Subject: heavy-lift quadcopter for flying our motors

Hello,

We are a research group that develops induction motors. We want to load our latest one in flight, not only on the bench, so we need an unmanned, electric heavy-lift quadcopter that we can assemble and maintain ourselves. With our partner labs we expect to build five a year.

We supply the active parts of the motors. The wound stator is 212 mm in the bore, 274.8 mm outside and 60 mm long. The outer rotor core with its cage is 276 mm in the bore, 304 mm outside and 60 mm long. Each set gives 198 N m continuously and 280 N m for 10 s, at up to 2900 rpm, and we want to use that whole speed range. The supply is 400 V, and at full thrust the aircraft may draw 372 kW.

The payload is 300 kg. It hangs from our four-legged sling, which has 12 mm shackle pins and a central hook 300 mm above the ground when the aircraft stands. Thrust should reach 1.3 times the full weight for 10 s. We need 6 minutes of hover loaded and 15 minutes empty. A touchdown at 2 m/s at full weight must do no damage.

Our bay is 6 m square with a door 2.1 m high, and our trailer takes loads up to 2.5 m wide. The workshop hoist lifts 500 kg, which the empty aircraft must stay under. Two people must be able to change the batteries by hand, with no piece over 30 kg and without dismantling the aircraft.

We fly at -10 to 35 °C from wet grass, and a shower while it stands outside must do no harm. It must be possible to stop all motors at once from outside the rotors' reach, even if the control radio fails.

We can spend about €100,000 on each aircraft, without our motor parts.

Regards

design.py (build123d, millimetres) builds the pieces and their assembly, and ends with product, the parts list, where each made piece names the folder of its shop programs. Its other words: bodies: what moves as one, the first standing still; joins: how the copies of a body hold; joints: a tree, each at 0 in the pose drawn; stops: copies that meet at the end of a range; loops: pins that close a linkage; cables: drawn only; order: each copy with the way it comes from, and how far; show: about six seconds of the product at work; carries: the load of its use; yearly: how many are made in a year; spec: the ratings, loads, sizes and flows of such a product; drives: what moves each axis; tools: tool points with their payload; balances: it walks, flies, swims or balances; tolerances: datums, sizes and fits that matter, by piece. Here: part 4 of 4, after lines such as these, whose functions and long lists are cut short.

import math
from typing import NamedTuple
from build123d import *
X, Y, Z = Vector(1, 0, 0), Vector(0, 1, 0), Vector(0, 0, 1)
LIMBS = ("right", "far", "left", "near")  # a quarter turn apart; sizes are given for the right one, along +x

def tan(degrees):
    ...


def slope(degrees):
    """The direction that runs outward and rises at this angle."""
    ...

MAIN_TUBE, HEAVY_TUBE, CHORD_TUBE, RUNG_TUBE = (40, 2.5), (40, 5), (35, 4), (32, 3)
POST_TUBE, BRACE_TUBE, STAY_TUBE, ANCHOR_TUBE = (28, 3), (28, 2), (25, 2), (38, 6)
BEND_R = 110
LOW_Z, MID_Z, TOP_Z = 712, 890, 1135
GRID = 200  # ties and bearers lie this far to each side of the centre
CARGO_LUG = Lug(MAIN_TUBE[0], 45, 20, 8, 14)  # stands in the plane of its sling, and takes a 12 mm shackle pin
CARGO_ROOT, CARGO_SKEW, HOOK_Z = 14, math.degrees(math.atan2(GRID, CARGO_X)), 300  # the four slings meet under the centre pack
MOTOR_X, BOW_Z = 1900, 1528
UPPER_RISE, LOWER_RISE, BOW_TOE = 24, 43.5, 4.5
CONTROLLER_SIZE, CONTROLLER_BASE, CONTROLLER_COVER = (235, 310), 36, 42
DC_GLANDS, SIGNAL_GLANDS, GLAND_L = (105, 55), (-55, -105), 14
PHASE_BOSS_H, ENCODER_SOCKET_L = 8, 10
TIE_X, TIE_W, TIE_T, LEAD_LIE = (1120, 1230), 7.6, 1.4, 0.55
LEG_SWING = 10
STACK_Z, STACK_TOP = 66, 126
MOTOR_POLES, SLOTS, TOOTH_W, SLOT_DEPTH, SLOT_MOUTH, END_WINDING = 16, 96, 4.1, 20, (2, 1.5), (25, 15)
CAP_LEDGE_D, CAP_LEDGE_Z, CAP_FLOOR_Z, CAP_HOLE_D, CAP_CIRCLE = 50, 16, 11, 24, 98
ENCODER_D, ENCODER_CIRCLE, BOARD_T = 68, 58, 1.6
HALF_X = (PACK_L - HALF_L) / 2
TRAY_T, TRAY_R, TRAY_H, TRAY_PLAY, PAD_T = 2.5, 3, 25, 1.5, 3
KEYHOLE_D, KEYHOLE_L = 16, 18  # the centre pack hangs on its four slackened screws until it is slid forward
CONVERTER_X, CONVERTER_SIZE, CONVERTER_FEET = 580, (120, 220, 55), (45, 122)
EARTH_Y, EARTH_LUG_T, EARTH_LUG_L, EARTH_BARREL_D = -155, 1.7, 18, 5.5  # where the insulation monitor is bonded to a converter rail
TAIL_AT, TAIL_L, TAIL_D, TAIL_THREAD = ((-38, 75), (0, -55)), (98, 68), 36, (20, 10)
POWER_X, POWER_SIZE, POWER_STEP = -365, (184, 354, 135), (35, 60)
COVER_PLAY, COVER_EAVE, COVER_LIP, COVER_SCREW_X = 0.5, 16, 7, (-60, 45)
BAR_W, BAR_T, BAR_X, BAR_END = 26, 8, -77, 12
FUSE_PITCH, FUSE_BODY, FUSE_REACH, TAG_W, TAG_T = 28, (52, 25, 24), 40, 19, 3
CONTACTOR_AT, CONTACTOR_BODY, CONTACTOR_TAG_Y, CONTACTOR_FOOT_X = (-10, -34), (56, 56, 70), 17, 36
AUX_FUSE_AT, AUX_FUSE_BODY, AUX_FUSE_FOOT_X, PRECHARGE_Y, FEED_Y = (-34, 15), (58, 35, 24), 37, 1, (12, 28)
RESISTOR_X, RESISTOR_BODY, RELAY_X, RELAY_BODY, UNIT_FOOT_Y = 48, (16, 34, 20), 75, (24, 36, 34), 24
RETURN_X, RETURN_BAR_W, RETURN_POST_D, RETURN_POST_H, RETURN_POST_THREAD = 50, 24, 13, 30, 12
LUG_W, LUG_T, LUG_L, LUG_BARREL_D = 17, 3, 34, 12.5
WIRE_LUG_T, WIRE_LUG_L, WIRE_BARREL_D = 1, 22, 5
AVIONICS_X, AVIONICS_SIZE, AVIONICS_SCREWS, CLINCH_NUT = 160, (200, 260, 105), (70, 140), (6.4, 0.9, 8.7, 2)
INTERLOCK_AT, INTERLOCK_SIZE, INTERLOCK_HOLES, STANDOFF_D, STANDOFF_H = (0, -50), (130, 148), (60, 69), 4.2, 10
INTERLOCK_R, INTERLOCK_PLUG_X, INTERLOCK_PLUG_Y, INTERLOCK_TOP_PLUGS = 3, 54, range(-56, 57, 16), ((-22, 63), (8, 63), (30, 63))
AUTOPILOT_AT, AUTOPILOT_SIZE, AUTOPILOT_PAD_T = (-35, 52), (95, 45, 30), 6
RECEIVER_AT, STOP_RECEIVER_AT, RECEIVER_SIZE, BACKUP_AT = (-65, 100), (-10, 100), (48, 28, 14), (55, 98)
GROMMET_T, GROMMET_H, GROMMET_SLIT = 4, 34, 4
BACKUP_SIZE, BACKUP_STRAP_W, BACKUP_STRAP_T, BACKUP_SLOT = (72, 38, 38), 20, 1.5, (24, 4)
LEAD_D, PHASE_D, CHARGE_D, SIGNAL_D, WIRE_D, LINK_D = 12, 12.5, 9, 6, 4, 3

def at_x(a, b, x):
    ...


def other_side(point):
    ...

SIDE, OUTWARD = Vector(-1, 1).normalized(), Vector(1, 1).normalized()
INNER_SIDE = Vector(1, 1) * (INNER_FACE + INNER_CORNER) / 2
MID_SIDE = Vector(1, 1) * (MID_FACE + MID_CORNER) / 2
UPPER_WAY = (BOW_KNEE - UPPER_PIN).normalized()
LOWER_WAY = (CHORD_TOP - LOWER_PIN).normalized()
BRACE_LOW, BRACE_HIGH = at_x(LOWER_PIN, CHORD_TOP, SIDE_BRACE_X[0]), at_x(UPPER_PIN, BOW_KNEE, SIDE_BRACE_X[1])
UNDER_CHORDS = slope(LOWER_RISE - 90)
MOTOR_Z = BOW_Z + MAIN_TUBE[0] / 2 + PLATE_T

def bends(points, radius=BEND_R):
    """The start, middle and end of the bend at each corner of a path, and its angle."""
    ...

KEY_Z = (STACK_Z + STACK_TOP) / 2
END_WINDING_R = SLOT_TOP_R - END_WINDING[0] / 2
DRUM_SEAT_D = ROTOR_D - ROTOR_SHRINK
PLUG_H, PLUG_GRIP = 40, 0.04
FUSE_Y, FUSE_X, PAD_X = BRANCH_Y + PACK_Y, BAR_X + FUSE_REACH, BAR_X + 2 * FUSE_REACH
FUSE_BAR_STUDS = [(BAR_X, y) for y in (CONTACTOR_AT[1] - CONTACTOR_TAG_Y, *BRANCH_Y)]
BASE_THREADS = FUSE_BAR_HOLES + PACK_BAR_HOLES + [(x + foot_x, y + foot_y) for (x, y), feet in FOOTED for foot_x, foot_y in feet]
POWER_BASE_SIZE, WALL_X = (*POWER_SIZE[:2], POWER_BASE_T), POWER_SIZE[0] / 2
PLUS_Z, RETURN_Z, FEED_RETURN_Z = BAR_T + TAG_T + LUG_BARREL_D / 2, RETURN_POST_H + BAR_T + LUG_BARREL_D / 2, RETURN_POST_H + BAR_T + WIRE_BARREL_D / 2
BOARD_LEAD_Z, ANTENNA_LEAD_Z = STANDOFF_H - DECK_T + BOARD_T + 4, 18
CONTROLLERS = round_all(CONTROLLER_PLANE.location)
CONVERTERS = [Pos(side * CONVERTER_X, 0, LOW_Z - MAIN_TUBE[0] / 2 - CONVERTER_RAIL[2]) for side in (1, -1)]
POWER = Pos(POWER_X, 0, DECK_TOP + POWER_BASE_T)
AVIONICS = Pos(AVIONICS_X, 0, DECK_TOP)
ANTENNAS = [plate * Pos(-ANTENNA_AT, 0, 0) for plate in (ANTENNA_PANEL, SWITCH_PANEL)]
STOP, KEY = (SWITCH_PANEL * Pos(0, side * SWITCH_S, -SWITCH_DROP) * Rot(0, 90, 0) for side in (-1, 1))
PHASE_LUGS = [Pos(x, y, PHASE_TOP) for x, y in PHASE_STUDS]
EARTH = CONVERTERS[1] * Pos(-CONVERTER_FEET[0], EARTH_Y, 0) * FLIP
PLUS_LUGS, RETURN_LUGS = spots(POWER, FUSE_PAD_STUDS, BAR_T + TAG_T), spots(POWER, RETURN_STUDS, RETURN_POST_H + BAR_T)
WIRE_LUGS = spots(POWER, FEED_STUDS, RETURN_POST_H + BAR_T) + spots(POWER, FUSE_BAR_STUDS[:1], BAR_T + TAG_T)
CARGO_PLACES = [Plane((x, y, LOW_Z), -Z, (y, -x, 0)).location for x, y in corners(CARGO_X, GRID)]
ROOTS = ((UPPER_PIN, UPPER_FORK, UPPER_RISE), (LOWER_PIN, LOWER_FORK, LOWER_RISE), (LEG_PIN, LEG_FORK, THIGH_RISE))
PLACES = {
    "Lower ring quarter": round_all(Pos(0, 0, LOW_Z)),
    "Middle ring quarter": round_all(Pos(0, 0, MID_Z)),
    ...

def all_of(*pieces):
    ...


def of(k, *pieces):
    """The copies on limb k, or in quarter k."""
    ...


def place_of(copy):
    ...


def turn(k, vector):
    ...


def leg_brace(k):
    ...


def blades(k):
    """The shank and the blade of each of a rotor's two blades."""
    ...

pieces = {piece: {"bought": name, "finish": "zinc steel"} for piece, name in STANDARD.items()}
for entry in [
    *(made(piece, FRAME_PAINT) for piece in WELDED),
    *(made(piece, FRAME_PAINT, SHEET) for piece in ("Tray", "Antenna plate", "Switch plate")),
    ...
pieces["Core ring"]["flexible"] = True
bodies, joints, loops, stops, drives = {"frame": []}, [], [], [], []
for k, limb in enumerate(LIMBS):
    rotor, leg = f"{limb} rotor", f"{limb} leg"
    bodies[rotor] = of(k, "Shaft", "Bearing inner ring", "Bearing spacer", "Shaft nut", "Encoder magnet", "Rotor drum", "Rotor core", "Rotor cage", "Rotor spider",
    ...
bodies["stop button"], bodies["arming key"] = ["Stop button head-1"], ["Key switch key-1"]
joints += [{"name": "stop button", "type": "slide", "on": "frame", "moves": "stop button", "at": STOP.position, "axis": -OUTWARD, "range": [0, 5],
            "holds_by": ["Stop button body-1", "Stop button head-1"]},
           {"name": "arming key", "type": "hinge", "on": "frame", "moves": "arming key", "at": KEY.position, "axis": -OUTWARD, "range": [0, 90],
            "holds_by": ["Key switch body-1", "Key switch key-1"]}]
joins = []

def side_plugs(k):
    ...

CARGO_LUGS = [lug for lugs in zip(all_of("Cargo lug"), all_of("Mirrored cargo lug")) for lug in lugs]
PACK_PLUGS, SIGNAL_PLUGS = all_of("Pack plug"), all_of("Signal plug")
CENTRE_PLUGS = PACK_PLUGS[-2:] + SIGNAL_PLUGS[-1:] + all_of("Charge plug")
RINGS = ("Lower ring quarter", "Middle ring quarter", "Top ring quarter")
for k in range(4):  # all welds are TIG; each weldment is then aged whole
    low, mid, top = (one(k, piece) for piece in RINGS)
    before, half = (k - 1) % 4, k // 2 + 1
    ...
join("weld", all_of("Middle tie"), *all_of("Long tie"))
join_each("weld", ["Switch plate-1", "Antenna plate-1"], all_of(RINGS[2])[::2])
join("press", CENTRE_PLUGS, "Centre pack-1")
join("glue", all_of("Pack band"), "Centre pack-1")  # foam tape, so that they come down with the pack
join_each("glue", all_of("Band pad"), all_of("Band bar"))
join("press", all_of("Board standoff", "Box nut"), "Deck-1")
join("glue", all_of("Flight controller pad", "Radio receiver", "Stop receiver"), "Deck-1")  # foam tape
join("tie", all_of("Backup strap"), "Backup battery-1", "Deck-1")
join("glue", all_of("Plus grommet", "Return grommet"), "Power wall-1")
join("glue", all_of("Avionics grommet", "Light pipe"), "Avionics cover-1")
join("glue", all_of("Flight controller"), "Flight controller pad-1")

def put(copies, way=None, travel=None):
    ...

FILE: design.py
def each(copies, own_way, travel):
    """Each copy comes in along a direction of its own; those that share it go in together."""
    ways = {}
    for copy in copies:
        plane = Plane(place_of(copy))
        way = plane.from_local_coords(own_way) - plane.origin
        ways.setdefault(tuple(round(v, 4) for v in way), []).append(copy)
    return [put(together, Vector(way), travel) for way, together in ways.items()]


def group(name, steps, way=None, travel=None):
    return [{"group": name, "steps": steps}, put(["@" + name], way, travel)]


def frame_quarter(k, way=None):
    out_and_up = turn(k, MID_SIDE - INNER_SIDE + Z * (MID_Z - LOW_Z))
    return group(f"quarter {k + 1}", [
        put(of(k, RINGS[0])), put(of(k, "Post"), Z, 60), put(of(k, "Long diagonal", "Lower strut"), out_and_up, 80), put(of(k, RINGS[1]), out_and_up, 80),
        *each(of(k, "Face strut", "Upper diagonal"), -X, 60), put(of(k, RINGS[2]), turn(k, Z - Vector(1, 1) * tan(27.5)), 80)], way, 80)


def arm(k):
    return group(f"{LIMBS[k]} arm", [
        put(of(k, "Arm bow")), *each(of(k, "Lower chord"), -X, 80),
        put(of(k, "Left brace"), turn(k, -UPPER_WAY - LOWER_WAY), 700), put(of(k, "Right brace"), turn(k, other_side(-UPPER_WAY - LOWER_WAY)), 700),
        put(of(k, "Cross tube"), turn(k, -slope(LOWER_RISE)), 400), *each(of(k, "Upper fork", "Lower fork"), -Z, 40), *each(of(k, "Damper lug")[:4], X, 40),
        put(of(k, "Controller rail"), turn(k, UNDER_CHORDS), 40), put(of(k, "Motor plate"), Z, 40)], turn(k, X), 200)


def leg(k):
    across = turn(k, -Y)
    return group(f"{LIMBS[k]} leg", [
        put(of(k, "Left rail")), put(of(k, "Rung", "Anchor rung"), across, 40), put([leg_brace(k)], across, 240), put(of(k, "Right rail"), across, 60),
        *each(of(k, "Leg fork"), -Z, 40), *each(of(k, "Damper lug")[4:], X, 40)], turn(k, X), 200)


def shims(k):
    """Slid into each fork's slot from above."""
    return [put(of(k, "Pin shim")[4 * i:4 * i + 4], turn(k, slope(rise + 90)), 45) for i, (_, _, rise) in enumerate(ROOTS)]


def motor(k):
    lower, upper = zip(of(k, "Bearing outer ring"), of(k, "Bearing inner ring"))
    encoder = [put(of(k, "Encoder cap")), put(of(k, "Encoder board"), Z, 40), put(of(k, "Encoder screw"), Z, 40)]
    bell = [put(of(k, "Rotor drum")), put(of(k, "Rotor core", "Rotor cage"), -Z, 90), put(of(k, "Core pin"), -Z, 70), {"put": of(k, "Core ring"), "in_place": "wound"},
            put(of(k, "Rotor spider"), Z, 20), put(of(k, "Drum screw"), Z, 25)]
    return group(f"{LIMBS[k]} motor", [
        put(of(k, "Stator carrier")), put(of(k, "Bearing liner"), -Z, 130), put(of(k, "Motor dowel"), -Z, 20), put(of(k, "Stator key"), turn(k, X), 20),
        put(of(k, "Stator core", "Stator winding"), Z, 80),
        put(list(upper), Z, 50), put(of(k, "Shaft"), Z, 130), put(of(k, "Bearing spacer"), -Z, 120), put(list(lower), -Z, 80), put(of(k, "Shaft nut"), -Z, 60),
        put(of(k, "Encoder magnet"), -Z, 40), *group(f"{LIMBS[k]} encoder", encoder, -Z, 60), put(of(k, "Cap screw"), -Z, 60),
        *group(f"{LIMBS[k]} bell", bell, Z, 140), put(of(k, "Propeller flange"), Z, 50), put(of(k, "Flange screw"), Z, 50)], Z, 40)


def propeller(k):
    return [put(of(k, "Hub lower half"), Z, 30), put(of(k, "Pitch pin", "Hub dowel"), Z, 50), *(put(blade, Z, 80) for blade in blades(k)),
            put(of(k, "Hub upper half"), Z, 60), put(of(k, "Hub bolt"), Z, 130)]


def controller(k):
    under = turn(k, UNDER_CHORDS)
    return [put(of(k, "Controller base", "Controller cover"), under, 60), put(of(k, "Controller screw"), -under, 40),
            put(of(k, "Phase lug"), under, 20), put(of(k, "Phase screw"), under, 30), put(of(k, "Phase boot"), under, 30)]


def through_gap(copies, k, lift):
    """In from outside between the middle and the top ring, then down."""
    return {"put": copies, "path": [Z * lift, turn(k, X) * 1700]}


def side_pack(k):
    """Down through the bow, in over the tray's rim and down; the inner half goes first."""
    outer, inner = zip(of(k, "Pack case"), of(k, "Pack hood"))
    return [{"put": list(half), "path": [Z * (TRAY_H + 5), turn(k, X) * (slide + 12), Z * 800]} for half, slide in ((inner, 2 * HALF_X), (outer, 0))]


def past_ties(copies, lift):
    """Down beside the long ties, then across and into place."""
    return {"put": copies, "path": [Z * lift, Y * 60, Z * 400]}


def from_inside(piece, travel, out):
    """In between a limb's two sides, then outward along the pin."""
    return [{"put": step["put"], "path": [step["from"] * travel, turn(k, out)]} for k in range(4) for step in each(of(k, piece), Z, travel)]


north, south = (lambda *kinds: of(0, *kinds) + of(1, *kinds)), (lambda *kinds: of(2, *kinds) + of(3, *kinds))
order = [
    *frame_quarter(0), *frame_quarter(1, -X), put(north("Short tie") + ["Tray cradle-1"], -Y, 750),
    put(["Long tie-1", "Long bearer-1"], -Y, 250), put(all_of("Middle tie", "Cross bearer"), -Y, 250),
    put(["Long tie-2", "Long bearer-2"], -Y, 60), put(south("Short tie"), -Y, 60),
    *group("near half", [*frame_quarter(2), *frame_quarter(3, X)], -Y, 750), {"put": ["Tray cradle-2"], "path": [Y * 40, -Z * 60]},
    put(all_of("Sleeve", "Converter rail") + CARGO_LUGS, -Z, 180), past_ties(all_of("Deck post", "Short deck post"), 40), *each(all_of("Upper lug", "Lower lug", "Leg lug"), X, 40),
    put(all_of("Antenna plate", "Switch plate"), Z, 170), *(through_gap(of(k, piece), k, 200) for piece in ("Tray", "Pack pad") for k in range(4)),
    *group("deck", [
        put(["Deck-1"]), put(all_of("Board standoff", "Box nut"), -Z, 20), put(["Power base-1"], Z, 20), put(all_of("Base fixing screw"), -Z, 20),
        put(all_of("Fuse bar", "Pack bar", "Fuse pad", "Bar insulator"), Z, 45), put(all_of("Auxiliary fuse", "Contactor", "Precharge resistor", "Precharge relay"), Z, 100),
        put(all_of("Base screw")[:len(BASE_THREADS)], Z, 100), put(all_of("Branch fuse", "Pack fuse", "Return bar"), Z, 100), put(all_of("Return bar screw"), Z, 100),
        put(["Power wall-1"], X, 20), put(all_of("Base screw")[len(BASE_THREADS):] + all_of("Plus grommet", "Return grommet"), X, 30),
        put(all_of("Cable lug", "Wire lug"), Z, 100), put(all_of("Terminal screw", "Fuse screw"), Z, 100),
        put(all_of("Interlock board", "Flight controller pad", "Radio receiver", "Stop receiver", "Backup battery"), Z, 40), put(all_of("Board screw", "Flight controller"), Z, 40),
        {"put": ["Backup strap-1"], "in_place": "tied"}, put(["Avionics cover-1"], Z, 60), put(all_of("Avionics grommet", "Light pipe", "Avionics screw"), Z, 120)])[:1],
    through_gap(["@deck"], 0, 80), past_ties(all_of("Deck screw"), 170), put(["Power cover-1"], Z, 330),
    *({"put": step["put"], "path": [step["from"] * 70, Z * 400]} for step in each(all_of("Power box screw"), Z, 70)),
    put(["Earth lug-1"], -Z, 30), put(["Rail earth screw-1"], -Z, 40), {"put": ["Earth nut-1"], "path": [Z * 14, X * 45, -Z * 80]},
    put(all_of("Converter"), -Z, 80), put(all_of("Converter screw", "Gland plug"), -Z, 70),
    *(put([tail, plug], -Z, 40) for tail, plug in zip(all_of("Long tail", "Short tail"), all_of("Service plug"))),
    put(all_of("Satellite antenna"), Z, 30), put(all_of("Antenna nut"), -Z, 30),
    put(all_of("Stop button body", "Stop button head"), OUTWARD, 70), put(all_of("Key switch body", "Key switch key"), OUTWARD, 70), put(all_of("Switch nut"), -OUTWARD, 60),
    *each(all_of("Pivot bush", "Ball joint"), Z, 15), *(step for k in range(4) for step in (*arm(k), *leg(k), *shims(k))),
    *each(all_of("Upper arm bolt", "Lower arm bolt", "Pivot bolt"), Z, 55),
    *from_inside("Upper arm nut", 30, Z * 200), *from_inside("Lower arm nut", 30, X * 700), *each(all_of("Pivot nut"), Z, 25),
    *(put([barrel, slider], turn(k, slope(10)), 150) for k in range(4) for barrel, slider in zip(of(k, "Damper barrel"), of(k, "Damper slider"))),
    *from_inside("Damper bolt", 45, X * 500), *each(all_of("Damper nut"), Z, 20),
    *(step for k in range(4) for step in (*motor(k), put(of(k, "Motor bolt"), -Z, 50), *controller(k), *propeller(k))),
    {"put": all_of("Power lead tie", "Signal lead tie", "Power hanger", "Signal hanger"), "in_place": "tied"},
    # The packs go in last, by the ways that they come out again.
    put(all_of("Band bar"), -Z, 160), put(all_of("Band pad", "Band bolt"), -Z, 160),
    {"group": "centre pack", "steps": [put(["Centre pack-1"]), put(all_of("Pack band"), -Z, 220)]}, {"put": ["@centre pack"], "path": [X * KEYHOLE_L, -Z * 300]},
    *({"put": [plug], "path": [Plane(place_of(plug)).z_dir * 30, -Z * 400]} for plug in reversed(CENTRE_PLUGS)),
    *(step for k in range(4) for step in side_pack(k)),
    {"put": all_of("Pack strap"), "in_place": "tied"},
    *({"put": side_plugs(k), "path": [Z * PLUG_H, turn(k, -X) * 150, Z * 400]} for k in range(4)),
]


# ---------------------------------------------------------------- cables
OUT_OF_BOX = [WALL_X + COVER_EAVE - x - LUG_L for x in (PAD_X, RETURN_X)]  # a plus and a minus lead run straight until they are clear of the eave
AUTOPILOT_TOP = AUTOPILOT_PAD_T + AUTOPILOT_SIZE[2]
OUT_OF_BOARD = AVIONICS_SIZE[0] / 2 + GROMMET_T - INTERLOCK_PLUG_X
ORANGE, RED, BLACK, GREY, GREEN = "#e2621f rubber", "#a5301f rubber", "black rubber", "#c4c4c0 rubber", "#6f9a2a rubber"


def lead(d, finish, *points, straight=0):
    """A cable from corner to corner, each bend as wide as its two legs allow; it starts straight for so long."""
    points = [Vector(at) for at in points]
    ways = [(b - a).normalized() for a, b in zip(points, points[1:])]
    turns = [1e-6, *(tan(a.get_angle(b) / 2) for a, b in zip(ways, ways[1:])), 1e-6]
    room = [0.95 * (b - a).length / (s + t) for a, b, s, t in zip(points, points[1:], turns, turns[1:])]
    room[0] -= 0.95 * straight / turns[1]
    through = [(points[0], ways[0])]
    for i, (into, out) in enumerate(zip(ways, ways[1:])):
        start, middle, end, _ = bends(points[i:i + 3], min(room[i], room[i + 1], 10 * d))[0]
        through += [(start, into), (middle, (into + out).normalized()), (end, out)]
    return {"d": d, "finish": finish, "through": [["frame", at, way] for at, way in [*through, (points[-1], ways[-1])]]}


def point(place, x, y, z):
    return (place * Pos(x, y, z)).position


def on_limb(k, *points):
    return [turn(k, at) for at in points]


def lug_end(place, further=0):
    return point(place, LUG_L + further, 0, LUG_BARREL_D / 2)


def rising(start, riser, level):
    """Out of a box along x, and up to the level at which the cable crosses the frame."""
    return [start, (riser, start.Y, start.Z), (riser, start.Y, level)]


def beside_brace(x, inward):
    return at_x(BRACE_LOW, BRACE_HIGH, x) - Y * (BRACE_TUBE[0] / 2 + inward)


def hung(d, number, level, gate):
    """From the middle of the frame through the hangers, this many leads down from the tube."""
    return [Vector(*gate, level), *(Vector(x, GRID, TOP_Z - BRACE_TUBE[0] / 2 - d * (number + LEAD_LIE)) for x in ALONG_TOP_X)]


def along_limb(d, number, level, gate):
    """On under the top ring and the bow, clear of the packs' way out, and down beside the side brace."""
    return [*hung(d, number, level, gate), *(Vector(x, y, z) + Vector(0, -aside, -under) * d * number for x, y, z, aside, under in UNDER_BOW),
            *(beside_brace(x, d * (number + LEAD_LIE)) for x in ALONG_BRACE_X)]


def gland(y, further=0):
    return point(CONTROLLERS[0], -CONTROLLER_SIZE[0] / 2 - GLAND_L - further, y, CONTROLLER_BASE + CONTROLLER_COVER / 2)


def out_of_box(pole, number, riser, level):
    return rising(lug_end((PLUS_LUGS, RETURN_LUGS)[pole][number]), riser, level)


def plug_end(copy, aside=0):
    return point(place_of(copy), aside, 0, PLUG_H)


def down_to(end, level):
    return [Vector(end.X, end.Y, level), end]


def branch_lead(k, pole, number, riser, level, *gate):
    return lead(LEAD_D, (RED, BLACK)[pole], *out_of_box(pole, number, riser, level), *on_limb(
        k, *along_limb(LEAD_D, pole, level, gate),
        (1430, 80 - 20 * pole, 1200 + 25 * pole), (1510 - 25 * pole, 10 + 15 * pole, 1140 + 30 * pole), gland(DC_GLANDS[pole], 100 - 30 * pole), gland(DC_GLANDS[pole])),
        straight=OUT_OF_BOX[pole])


def pack_lead(k, pole, number, riser, level, *gate):
    """Plus goes to the outer half and minus to the inner one."""
    way = on_limb(k, *hung(LEAD_D, 2 + pole, level, gate))
    return lead(LEAD_D, ORANGE, *out_of_box(pole, number, riser, level), *way, *down_to(plug_end(PACK_PLUGS[4 * k + 3 * pole]), way[-1].Z - 5), straight=OUT_OF_BOX[pole])


def link(d, finish, start, end):
    """An arch from one half of a pack to the other."""
    level = start.Z + 0.55 * (end - start).length
    return lead(d, finish, *reversed(down_to(start, level)), *down_to(end, level))


def into_centre_pack(end, level, behind):
    """Under the deck to the pack's left end, and round into a plug."""
    return [(end.X - behind, end.Y, level), (end.X - behind, end.Y, end.Z), end]


def centre_pack_lead(pole, number, riser, level, behind):
    return lead(LEAD_D, ORANGE, *out_of_box(pole, number, riser, level), *into_centre_pack(plug_end(CENTRE_PLUGS[pole]), level, behind), straight=OUT_OF_BOX[pole])

def phase_lead(k, angle, number):
    out, terminal = X.rotate(Axis.Z, angle), CONTROLLERS[0] * PHASE_LUGS[number]
    axis = Vector(MOTOR_X, 0, MOTOR_Z)
    clear = BEND_R + MAIN_TUBE[0] / 2 + PHASE_D * 0.9
    return lead(PHASE_D, GREY, *on_limb(k, axis + out * END_WINDING_R + Z * (STACK_Z - END_WINDING[1]), axis + out * clear + Z * 15, axis + out * clear - Z * 75,
                                        lug_end(terminal, 110 if angle == 0 else 50), lug_end(terminal)))


def encoder_lead(k):
    socket = [point(CONTROLLERS[0], CONTROLLER_SIZE[0] / 2 + ENCODER_SOCKET_L + further, 0, CONTROLLER_BASE + CONTROLLER_COVER / 2) for further in (45, 0)]
    return lead(SIGNAL_D, BLACK, *on_limb(k, (MOTOR_X, 0, MOTOR_Z + CAP_LEDGE_Z - 1), (MOTOR_X, 0, MOTOR_Z - 80), *socket))


def board_plug(side, number):
    return point(PLACES["Interlock board"][0], side * INTERLOCK_PLUG_X, INTERLOCK_PLUG_Y[number], BOARD_T + 4)


def signal_lead(k, side, number, riser, level, *gate):
    along = [other_side(at) for at in (*along_limb(SIGNAL_D, 0, level, gate), Vector(1440, 40, 1250))]
    return lead(SIGNAL_D, BLACK, *rising(board_plug(side, number), riser, level), *on_limb(k, *along, gland(SIGNAL_GLANDS[0], 50), gland(SIGNAL_GLANDS[0])),
                straight=OUT_OF_BOARD)


def pack_signal_lead(k, side, number, riser, level, *gate):
    way = on_limb(k, *map(other_side, hung(SIGNAL_D, 1, level, gate)))
    return lead(SIGNAL_D, BLACK, *rising(board_plug(side, number), riser, level), *way, *down_to(plug_end(SIGNAL_PLUGS[2 * k + 1], PAIR_APART), way[-1].Z - 20),
                straight=OUT_OF_BOARD)


def centre_signal_lead(number, riser, level, behind):
    return lead(SIGNAL_D, BLACK, *rising(board_plug(-1, number), riser, level), *into_centre_pack(plug_end(SIGNAL_PLUGS[-1], PAIR_APART), level, behind), straight=OUT_OF_BOARD)


def earth_lead():
    """The insulation monitor's reference."""
    start, (end, before) = plug_end(SIGNAL_PLUGS[-1], -PAIR_APART), (point(EARTH, EARTH_LUG_L + further, 0, EARTH_BARREL_D / 2) for further in (0, 150))
    return lead(WIRE_D, GREEN, start, start - X * 45, before, end)


def switch_lead(place, aside, number, riser, drop):
    tags = [point(place, 0, aside, z) for z in (-110, -45)]
    return lead(WIRE_D, BLACK, *rising(board_plug(1, number), riser, tags[0].Z - drop), tags[0] - Vector(40, 60, drop), *tags, straight=OUT_OF_BOARD)


def in_box(*points):
    return [point(POWER, *at) for at in points]


def in_avionics(*points):
    return [point(AVIONICS, *at) for at in points]


def top_plug(number):
    return *(board + plug for board, plug in zip(INTERLOCK_AT, INTERLOCK_TOP_PLUGS[number])), BOARD_LEAD_Z


def jumper(d, finish, start, end):
    """A loop from the top of one unit to another, under the avionics cover."""
    level = AUTOPILOT_TOP + 6 * d
    return lead(d, finish, *in_avionics(start, (*start[:2], level), (*end[:2], level), end))


def converter_face(side, y):
    return Vector(side * (CONVERTER_X - CONVERTER_SIZE[0] / 2), y, CONVERTERS[0].position.Z - 25)


def to_converter(side, y, start, riser, level, behind):
    """Down through the deck's window or past its right edge, on below the deck's level and down to a converter."""
    face = converter_face(side, y)
    return [*rising(start, riser, level), (face.X - side * behind, y, level), face - X * side * behind, face]


def converter_feed(side, pole, y, *way):
    number = (1 - side) // 2
    start = point(WIRE_LUGS[number], WIRE_LUG_L, 0, WIRE_BARREL_D / 2) if pole else point(POWER, AUX_FUSE_AT[0] + AUX_FUSE_BODY[0] / 2, FEED_Y[number], PLUS_Z)
    return lead(WIRE_D, (RED, BLACK)[pole], *to_converter(side, y, start, *way), straight=POWER_X + WALL_X + COVER_EAVE - start.X)


def converter_output(side, number, y, *way):
    return lead(SIGNAL_D, BLACK, *to_converter(side, y, board_plug(side, number), *way), straight=OUT_OF_BOARD)


def coil_lead(number, x, z):
    """To the front face of the relay or the contactor."""
    start, end = board_plug(-1, number), point(POWER, x, CONTACTOR_AT[1], z)
    return lead(WIRE_D, BLACK, start, start - X * 110, (POWER_X + WALL_X + 90, end.Y, end.Z), end, straight=OUT_OF_BOARD)


def precharge_leads():
    """From its fuse to the relay, on to the resistor, and over the contactor to the fuse bar."""
    (_, y), z, (lug_x, lug_y) = CONTACTOR_AT, RESISTOR_BODY[2] - 4, FUSE_BAR_STUDS[0]
    over, low, ahead, behind = CONTACTOR_BODY[2] + 16, BAR_T + TAG_T + WIRE_BARREL_D / 2, RESISTOR_X - 23, lug_x + WIRE_LUG_L + 11
    return [lead(LINK_D, RED, *in_box(*points)) for points in (
        [(AUX_FUSE_AT[0] + AUX_FUSE_BODY[0] / 2, PRECHARGE_Y, z), (RELAY_X, PRECHARGE_Y, z), (RELAY_X, y + RELAY_BODY[1] / 2, z)],
        [(RELAY_X, y - RELAY_BODY[1] / 2, z), (RELAY_X, y - 32, z), (RESISTOR_X, y - 32, z), (RESISTOR_X, y - RESISTOR_BODY[1] / 2, z)],
        [(RESISTOR_X - RESISTOR_BODY[0] / 2, y - 12, z), (ahead, y - 12, z), (ahead, y - 12, over), (behind, lug_y, over), (behind, lug_y, low), (lug_x + WIRE_LUG_L, lug_y, low)])]


def antenna_lead(antenna, side, riser, level, *gate):
    end = point(AVIONICS, AUTOPILOT_AT[0] + side * AUTOPILOT_SIZE[0] / 2, AUTOPILOT_AT[1], ANTENNA_LEAD_Z)
    return lead(WIRE_D, BLACK, point(antenna, 0, 0, -14), point(antenna, 0, 0, -60), (*gate, level), *reversed(rising(end, riser, level)))


def charge_leads(side, plug, *droop):
    start = plug_end(f"Charge plug-{(3 - side) // 2}")
    return [lead(CHARGE_D, finish, *[at + Y * shift for at in (start, start + X * side * 60, *map(Vector, droop), point(place_of(plug), -30 * side, 0, -20))])
            for finish, shift in ((RED, -7), (BLACK, 7))]


ALONG_TOP_X, ALONG_BRACE_X, PAIR_APART = (270, 620), (1065, 1330), 3.5
UNDER_BOW = [(700, 195, 1098, 0, 1.2), (830, 185, 1105, 0.3, 1.2), (985, 175, 1205, 1.1, 0.7)]  # a corner, and how many diameters a second lead lies beside and under it
# Each lead: its lug (or the board's side and its plug), the x at which it rises, its level, and the corner at which it turns toward its limb
BRANCH_WAYS = [((2, -140, 980, 10, 30), (4, -195, 1040, 190, 230)), ((3, -195, 1070, 60, 190), (8, -205, 1095, 240, 290)),
               ((1, -170, 1045, 150, 310), (1, -205, 1040, 220, 290)), ((0, -105, 1110, 210, -20), (2, -165, 1075, 200, -20))]
PACK_WAYS = [((8, -60, 1080, 210, 100), (5, -210, 1010, 210, 100)), ((7, -175, 1070, 240, 180), (7, -205, 1020, 210, 140)),
             ((4, -180, 990, 0, 80), (3, -215, 1005, 220, 180)), ((5, -155, 1015, 20, -80), (0, -185, 1015, 260, 110))]
SIGNAL_WAYS = [(1, 1, 285, 950, 250, 180), (1, 3, 285, 1005, 30, 250), (-1, 7, 35, 925, 50, 20), (-1, 0, 10, 945, 150, 60)]
PACK_SIGNAL_WAYS = [(1, 2, 285, 1005, 260, 140), (1, 4, 285, 1000, 250, 210), (-1, 6, -35, 990, 210, 230), (-1, 1, -25, 960, 220, 70)]
ANTENNA_WAYS = [(-1, 20, 965, -40, -130), (1, 330, 1030, 370, 150)]
# Leads that go down: as above, then how far before their end they drop; a converter's leads also give their y on its face
CENTRE_WAYS = [(6, -205, 816, 40), (6, -180, 808, 40)]
CENTRE_SIGNAL_WAY = (2, -100, 828, 20)
FEED_WAYS = {1: ((-40, -150, 806, 95), (25, -125, 824, 110)), -1: ((65, -240, 844, 65), (30, -215, 824, 105))}
OUTPUT_WAYS = {1: (0, -60, 430, 800, 65), -1: (3, -95, -65, 824, 90)}
SWITCH_WAYS = [(5, 285, 120), (6, 285, 95), (7, 350, 75)]

# Rails
#   400 V, 680 A, and 1000 A for 10 s: five packs in parallel to the pack bar and the return bar, by 35 mm2 orange leads of 200 A, with a fuse in the pack and another at the bar.
#       Each pack has a contactor of its own, which closes on the wake line once its voltage matches, and opens when that line is off and the motors have stopped drawing.
#       So with the key off, bars, plugs and sockets are dead.
#       The main contactor joins the pack bar to the fuse bar, after the relay and the PTC resistor have charged the controllers through a 4 A fuse.
#       Four 250 A fuses feed the arms (35 mm2, red and black).
#   Charging, 400 V and 120 A: the two long-tailed service plugs, by red and black leads to the centre pack's charge sockets. These are fused, and dead until
#       a charger answers on the pilot core. The short-tailed plug carries only a 12 V ground supply into its converter.
#   12 V, 2.5 A: two converters of 14 V, each fed from the pack bar through its own 4 A fuse, and the backup battery, joined by diodes on the interlock board.
#       Every branch that leaves the board has its own fuse. The board keeps the battery charged and reports its voltage; the key disconnects it.
#   5 V, 1 A: two regulators on the interlock board, either of which feeds the flight controller, the receiver and both antennas.
#   Earth: the 400 V bus floats; the centre pack watches its insulation against a green lead to the frame. Motors, controllers, converters, deck and arms
#       are bolted to bare faces of the frame.
# Drivers
#   Each motor, 60 kW and 230 A a phase, 315 A at its peak: its arm's controller of 250 A, 350 A for 10 s, by three grey phase leads of 50 mm2.
#       The controller draws 250 A from the bus at most. The encoder board has a lead to it; the winding's thermistor shares the middle phase lead's sleeve.
#   Each controller: CAN and the 12 V enable line, by a black lead from the interlock board. The rotors have no brakes and no fans; the wash cools motor and controller.
#   Each pack: the wake line and a second CAN bus, by a black lead from the interlock board; its charge, current, temperature and faults reach the flight controller.
#   Contactor and relay coils: a transistor each on the interlock board, switched by the flight controller. Once closed, the contactor holds itself by its auxiliary contact.
#   Key switch: off, on (backup battery and wake line), armed.
#   Stop button, key and stop receiver: in series in the 12 V feed of both coils and of the enable lines, so each cuts all drives. The receiver has its own radio,
#       and stays open until the pilot releases it from outside the rotors' reach.
cables = [
    *(branch_lead(k, pole, *BRANCH_WAYS[k][pole]) for k in range(4) for pole in (0, 1)),
    *(pack_lead(k, pole, *PACK_WAYS[k][pole]) for k in range(4) for pole in (0, 1)),
    *(link(LEAD_D, ORANGE, *map(plug_end, PACK_PLUGS[4 * k + 1:4 * k + 3])) for k in range(4)),
    *(centre_pack_lead(pole, *CENTRE_WAYS[pole]) for pole in (0, 1)),
    *(phase_lead(k, angle, number) for k in range(4) for number, angle in enumerate((75, 0, -75))),
    *(encoder_lead(k) for k in range(4)),
    *(signal_lead(k, *SIGNAL_WAYS[k]) for k in range(4)),
    *(pack_signal_lead(k, *PACK_SIGNAL_WAYS[k]) for k in range(4)),
    *(link(SIGNAL_D, BLACK, plug_end(SIGNAL_PLUGS[2 * k]), plug_end(SIGNAL_PLUGS[2 * k + 1], -PAIR_APART)) for k in range(4)),
    centre_signal_lead(*CENTRE_SIGNAL_WAY), earth_lead(),
    *(switch_lead(place, aside, *way) for (place, aside), way in zip(((STOP, 0), (KEY, -PAIR_APART), (KEY, PAIR_APART)), SWITCH_WAYS)),
    *(converter_feed(side, pole, *FEED_WAYS[side][pole]) for side in (1, -1) for pole in (0, 1)),
    *(converter_output(side, *OUTPUT_WAYS[side]) for side in (1, -1)),
    coil_lead(4, RELAY_X + RELAY_BODY[0] / 2, PLUS_Z), coil_lead(5, CONTACTOR_AT[0] + CONTACTOR_BODY[0] / 2, RETURN_Z),
    *precharge_leads(),
    # board to flight controller, stop receiver and backup battery; receiver and antennas to flight controller
    jumper(WIRE_D, BLACK, top_plug(0), (*AUTOPILOT_AT, AUTOPILOT_TOP)),
    jumper(WIRE_D, BLACK, top_plug(1), (*STOP_RECEIVER_AT, RECEIVER_SIZE[2])),
    jumper(WIRE_D, RED, top_plug(2), (BACKUP_AT[0] + BACKUP_STRAP_W, BACKUP_AT[1], BACKUP_SIZE[2])),
    jumper(LINK_D, BLACK, (*RECEIVER_AT, RECEIVER_SIZE[2]), (AUTOPILOT_AT[0] - 30, AUTOPILOT_AT[1], AUTOPILOT_TOP)),
    *(antenna_lead(antenna, *way) for antenna, way in zip(ANTENNAS, ANTENNA_WAYS)),
    *charge_leads(1, "Service plug-1", (370, 10, 660), (405, TAIL_AT[0][1], 513)),
    *charge_leads(-1, "Service plug-2", (-465, 10, 590), (-520, TAIL_AT[0][1], 513)),
]

ROTOR_NAMES, LEG_NAMES = ([f"{limb} {part}" for limb in LIMBS] for part in ("rotor", "leg"))
CARGO_EYE = point(CARGO_PLACES[0], CARGO_LUG.reach, 0, 0)
product = {
    "name": "Heavy-lift quadcopter",
    "yearly": 5,
    "pieces": pieces,
    "bodies": bodies,
    "joins": joins,
    "joints": joints,
    "loops": loops,
    "stops": stops,
    "drives": drives,
    # The load hangs from all four cargo lugs, by the customer's slings and hook
    "tools": [{"on": "Cargo lug-1", "at": [0, 0, HOOK_Z], "payload_kg": 300}],
    "balances": True,
    "cables": cables,
    "order": order,
    "carries": [{"on": CARGO_LUGS, "newtons": 2950}],
    "tolerances": {"Rotor drum": {"general": "ISO 2768-mK", "features": [{"at": [DRUM_SEAT_D / 2, 0, KEY_Z], "size": "H8"}]}},
    "show": [{"move": {"arming key": 90}, "seconds": 0.4},
             {"move": dict.fromkeys(ROTOR_NAMES, 720), "seconds": 1.3},
             {"move": dict.fromkeys(ROTOR_NAMES, 2520), "seconds": 1.5, "steady": True},
             {"move": dict.fromkeys(ROTOR_NAMES, 3960) | dict.fromkeys(LEG_NAMES, LEG_SWING), "seconds": 1.2, "steady": True},
             {"move": dict.fromkeys(ROTOR_NAMES, 6120) | dict.fromkeys(LEG_NAMES, 0), "seconds": 1.8, "steady": True}],
    "spec": {"grams": 375000, "volts": 400, "watts": 372000,
             # a sling's pull at full thrust; the four are alike
             "loads": [{"on": "Cargo lug-1", "newtons": 2250, "way": (Z * HOOK_Z - CARGO_EYE).normalized()}]},
}
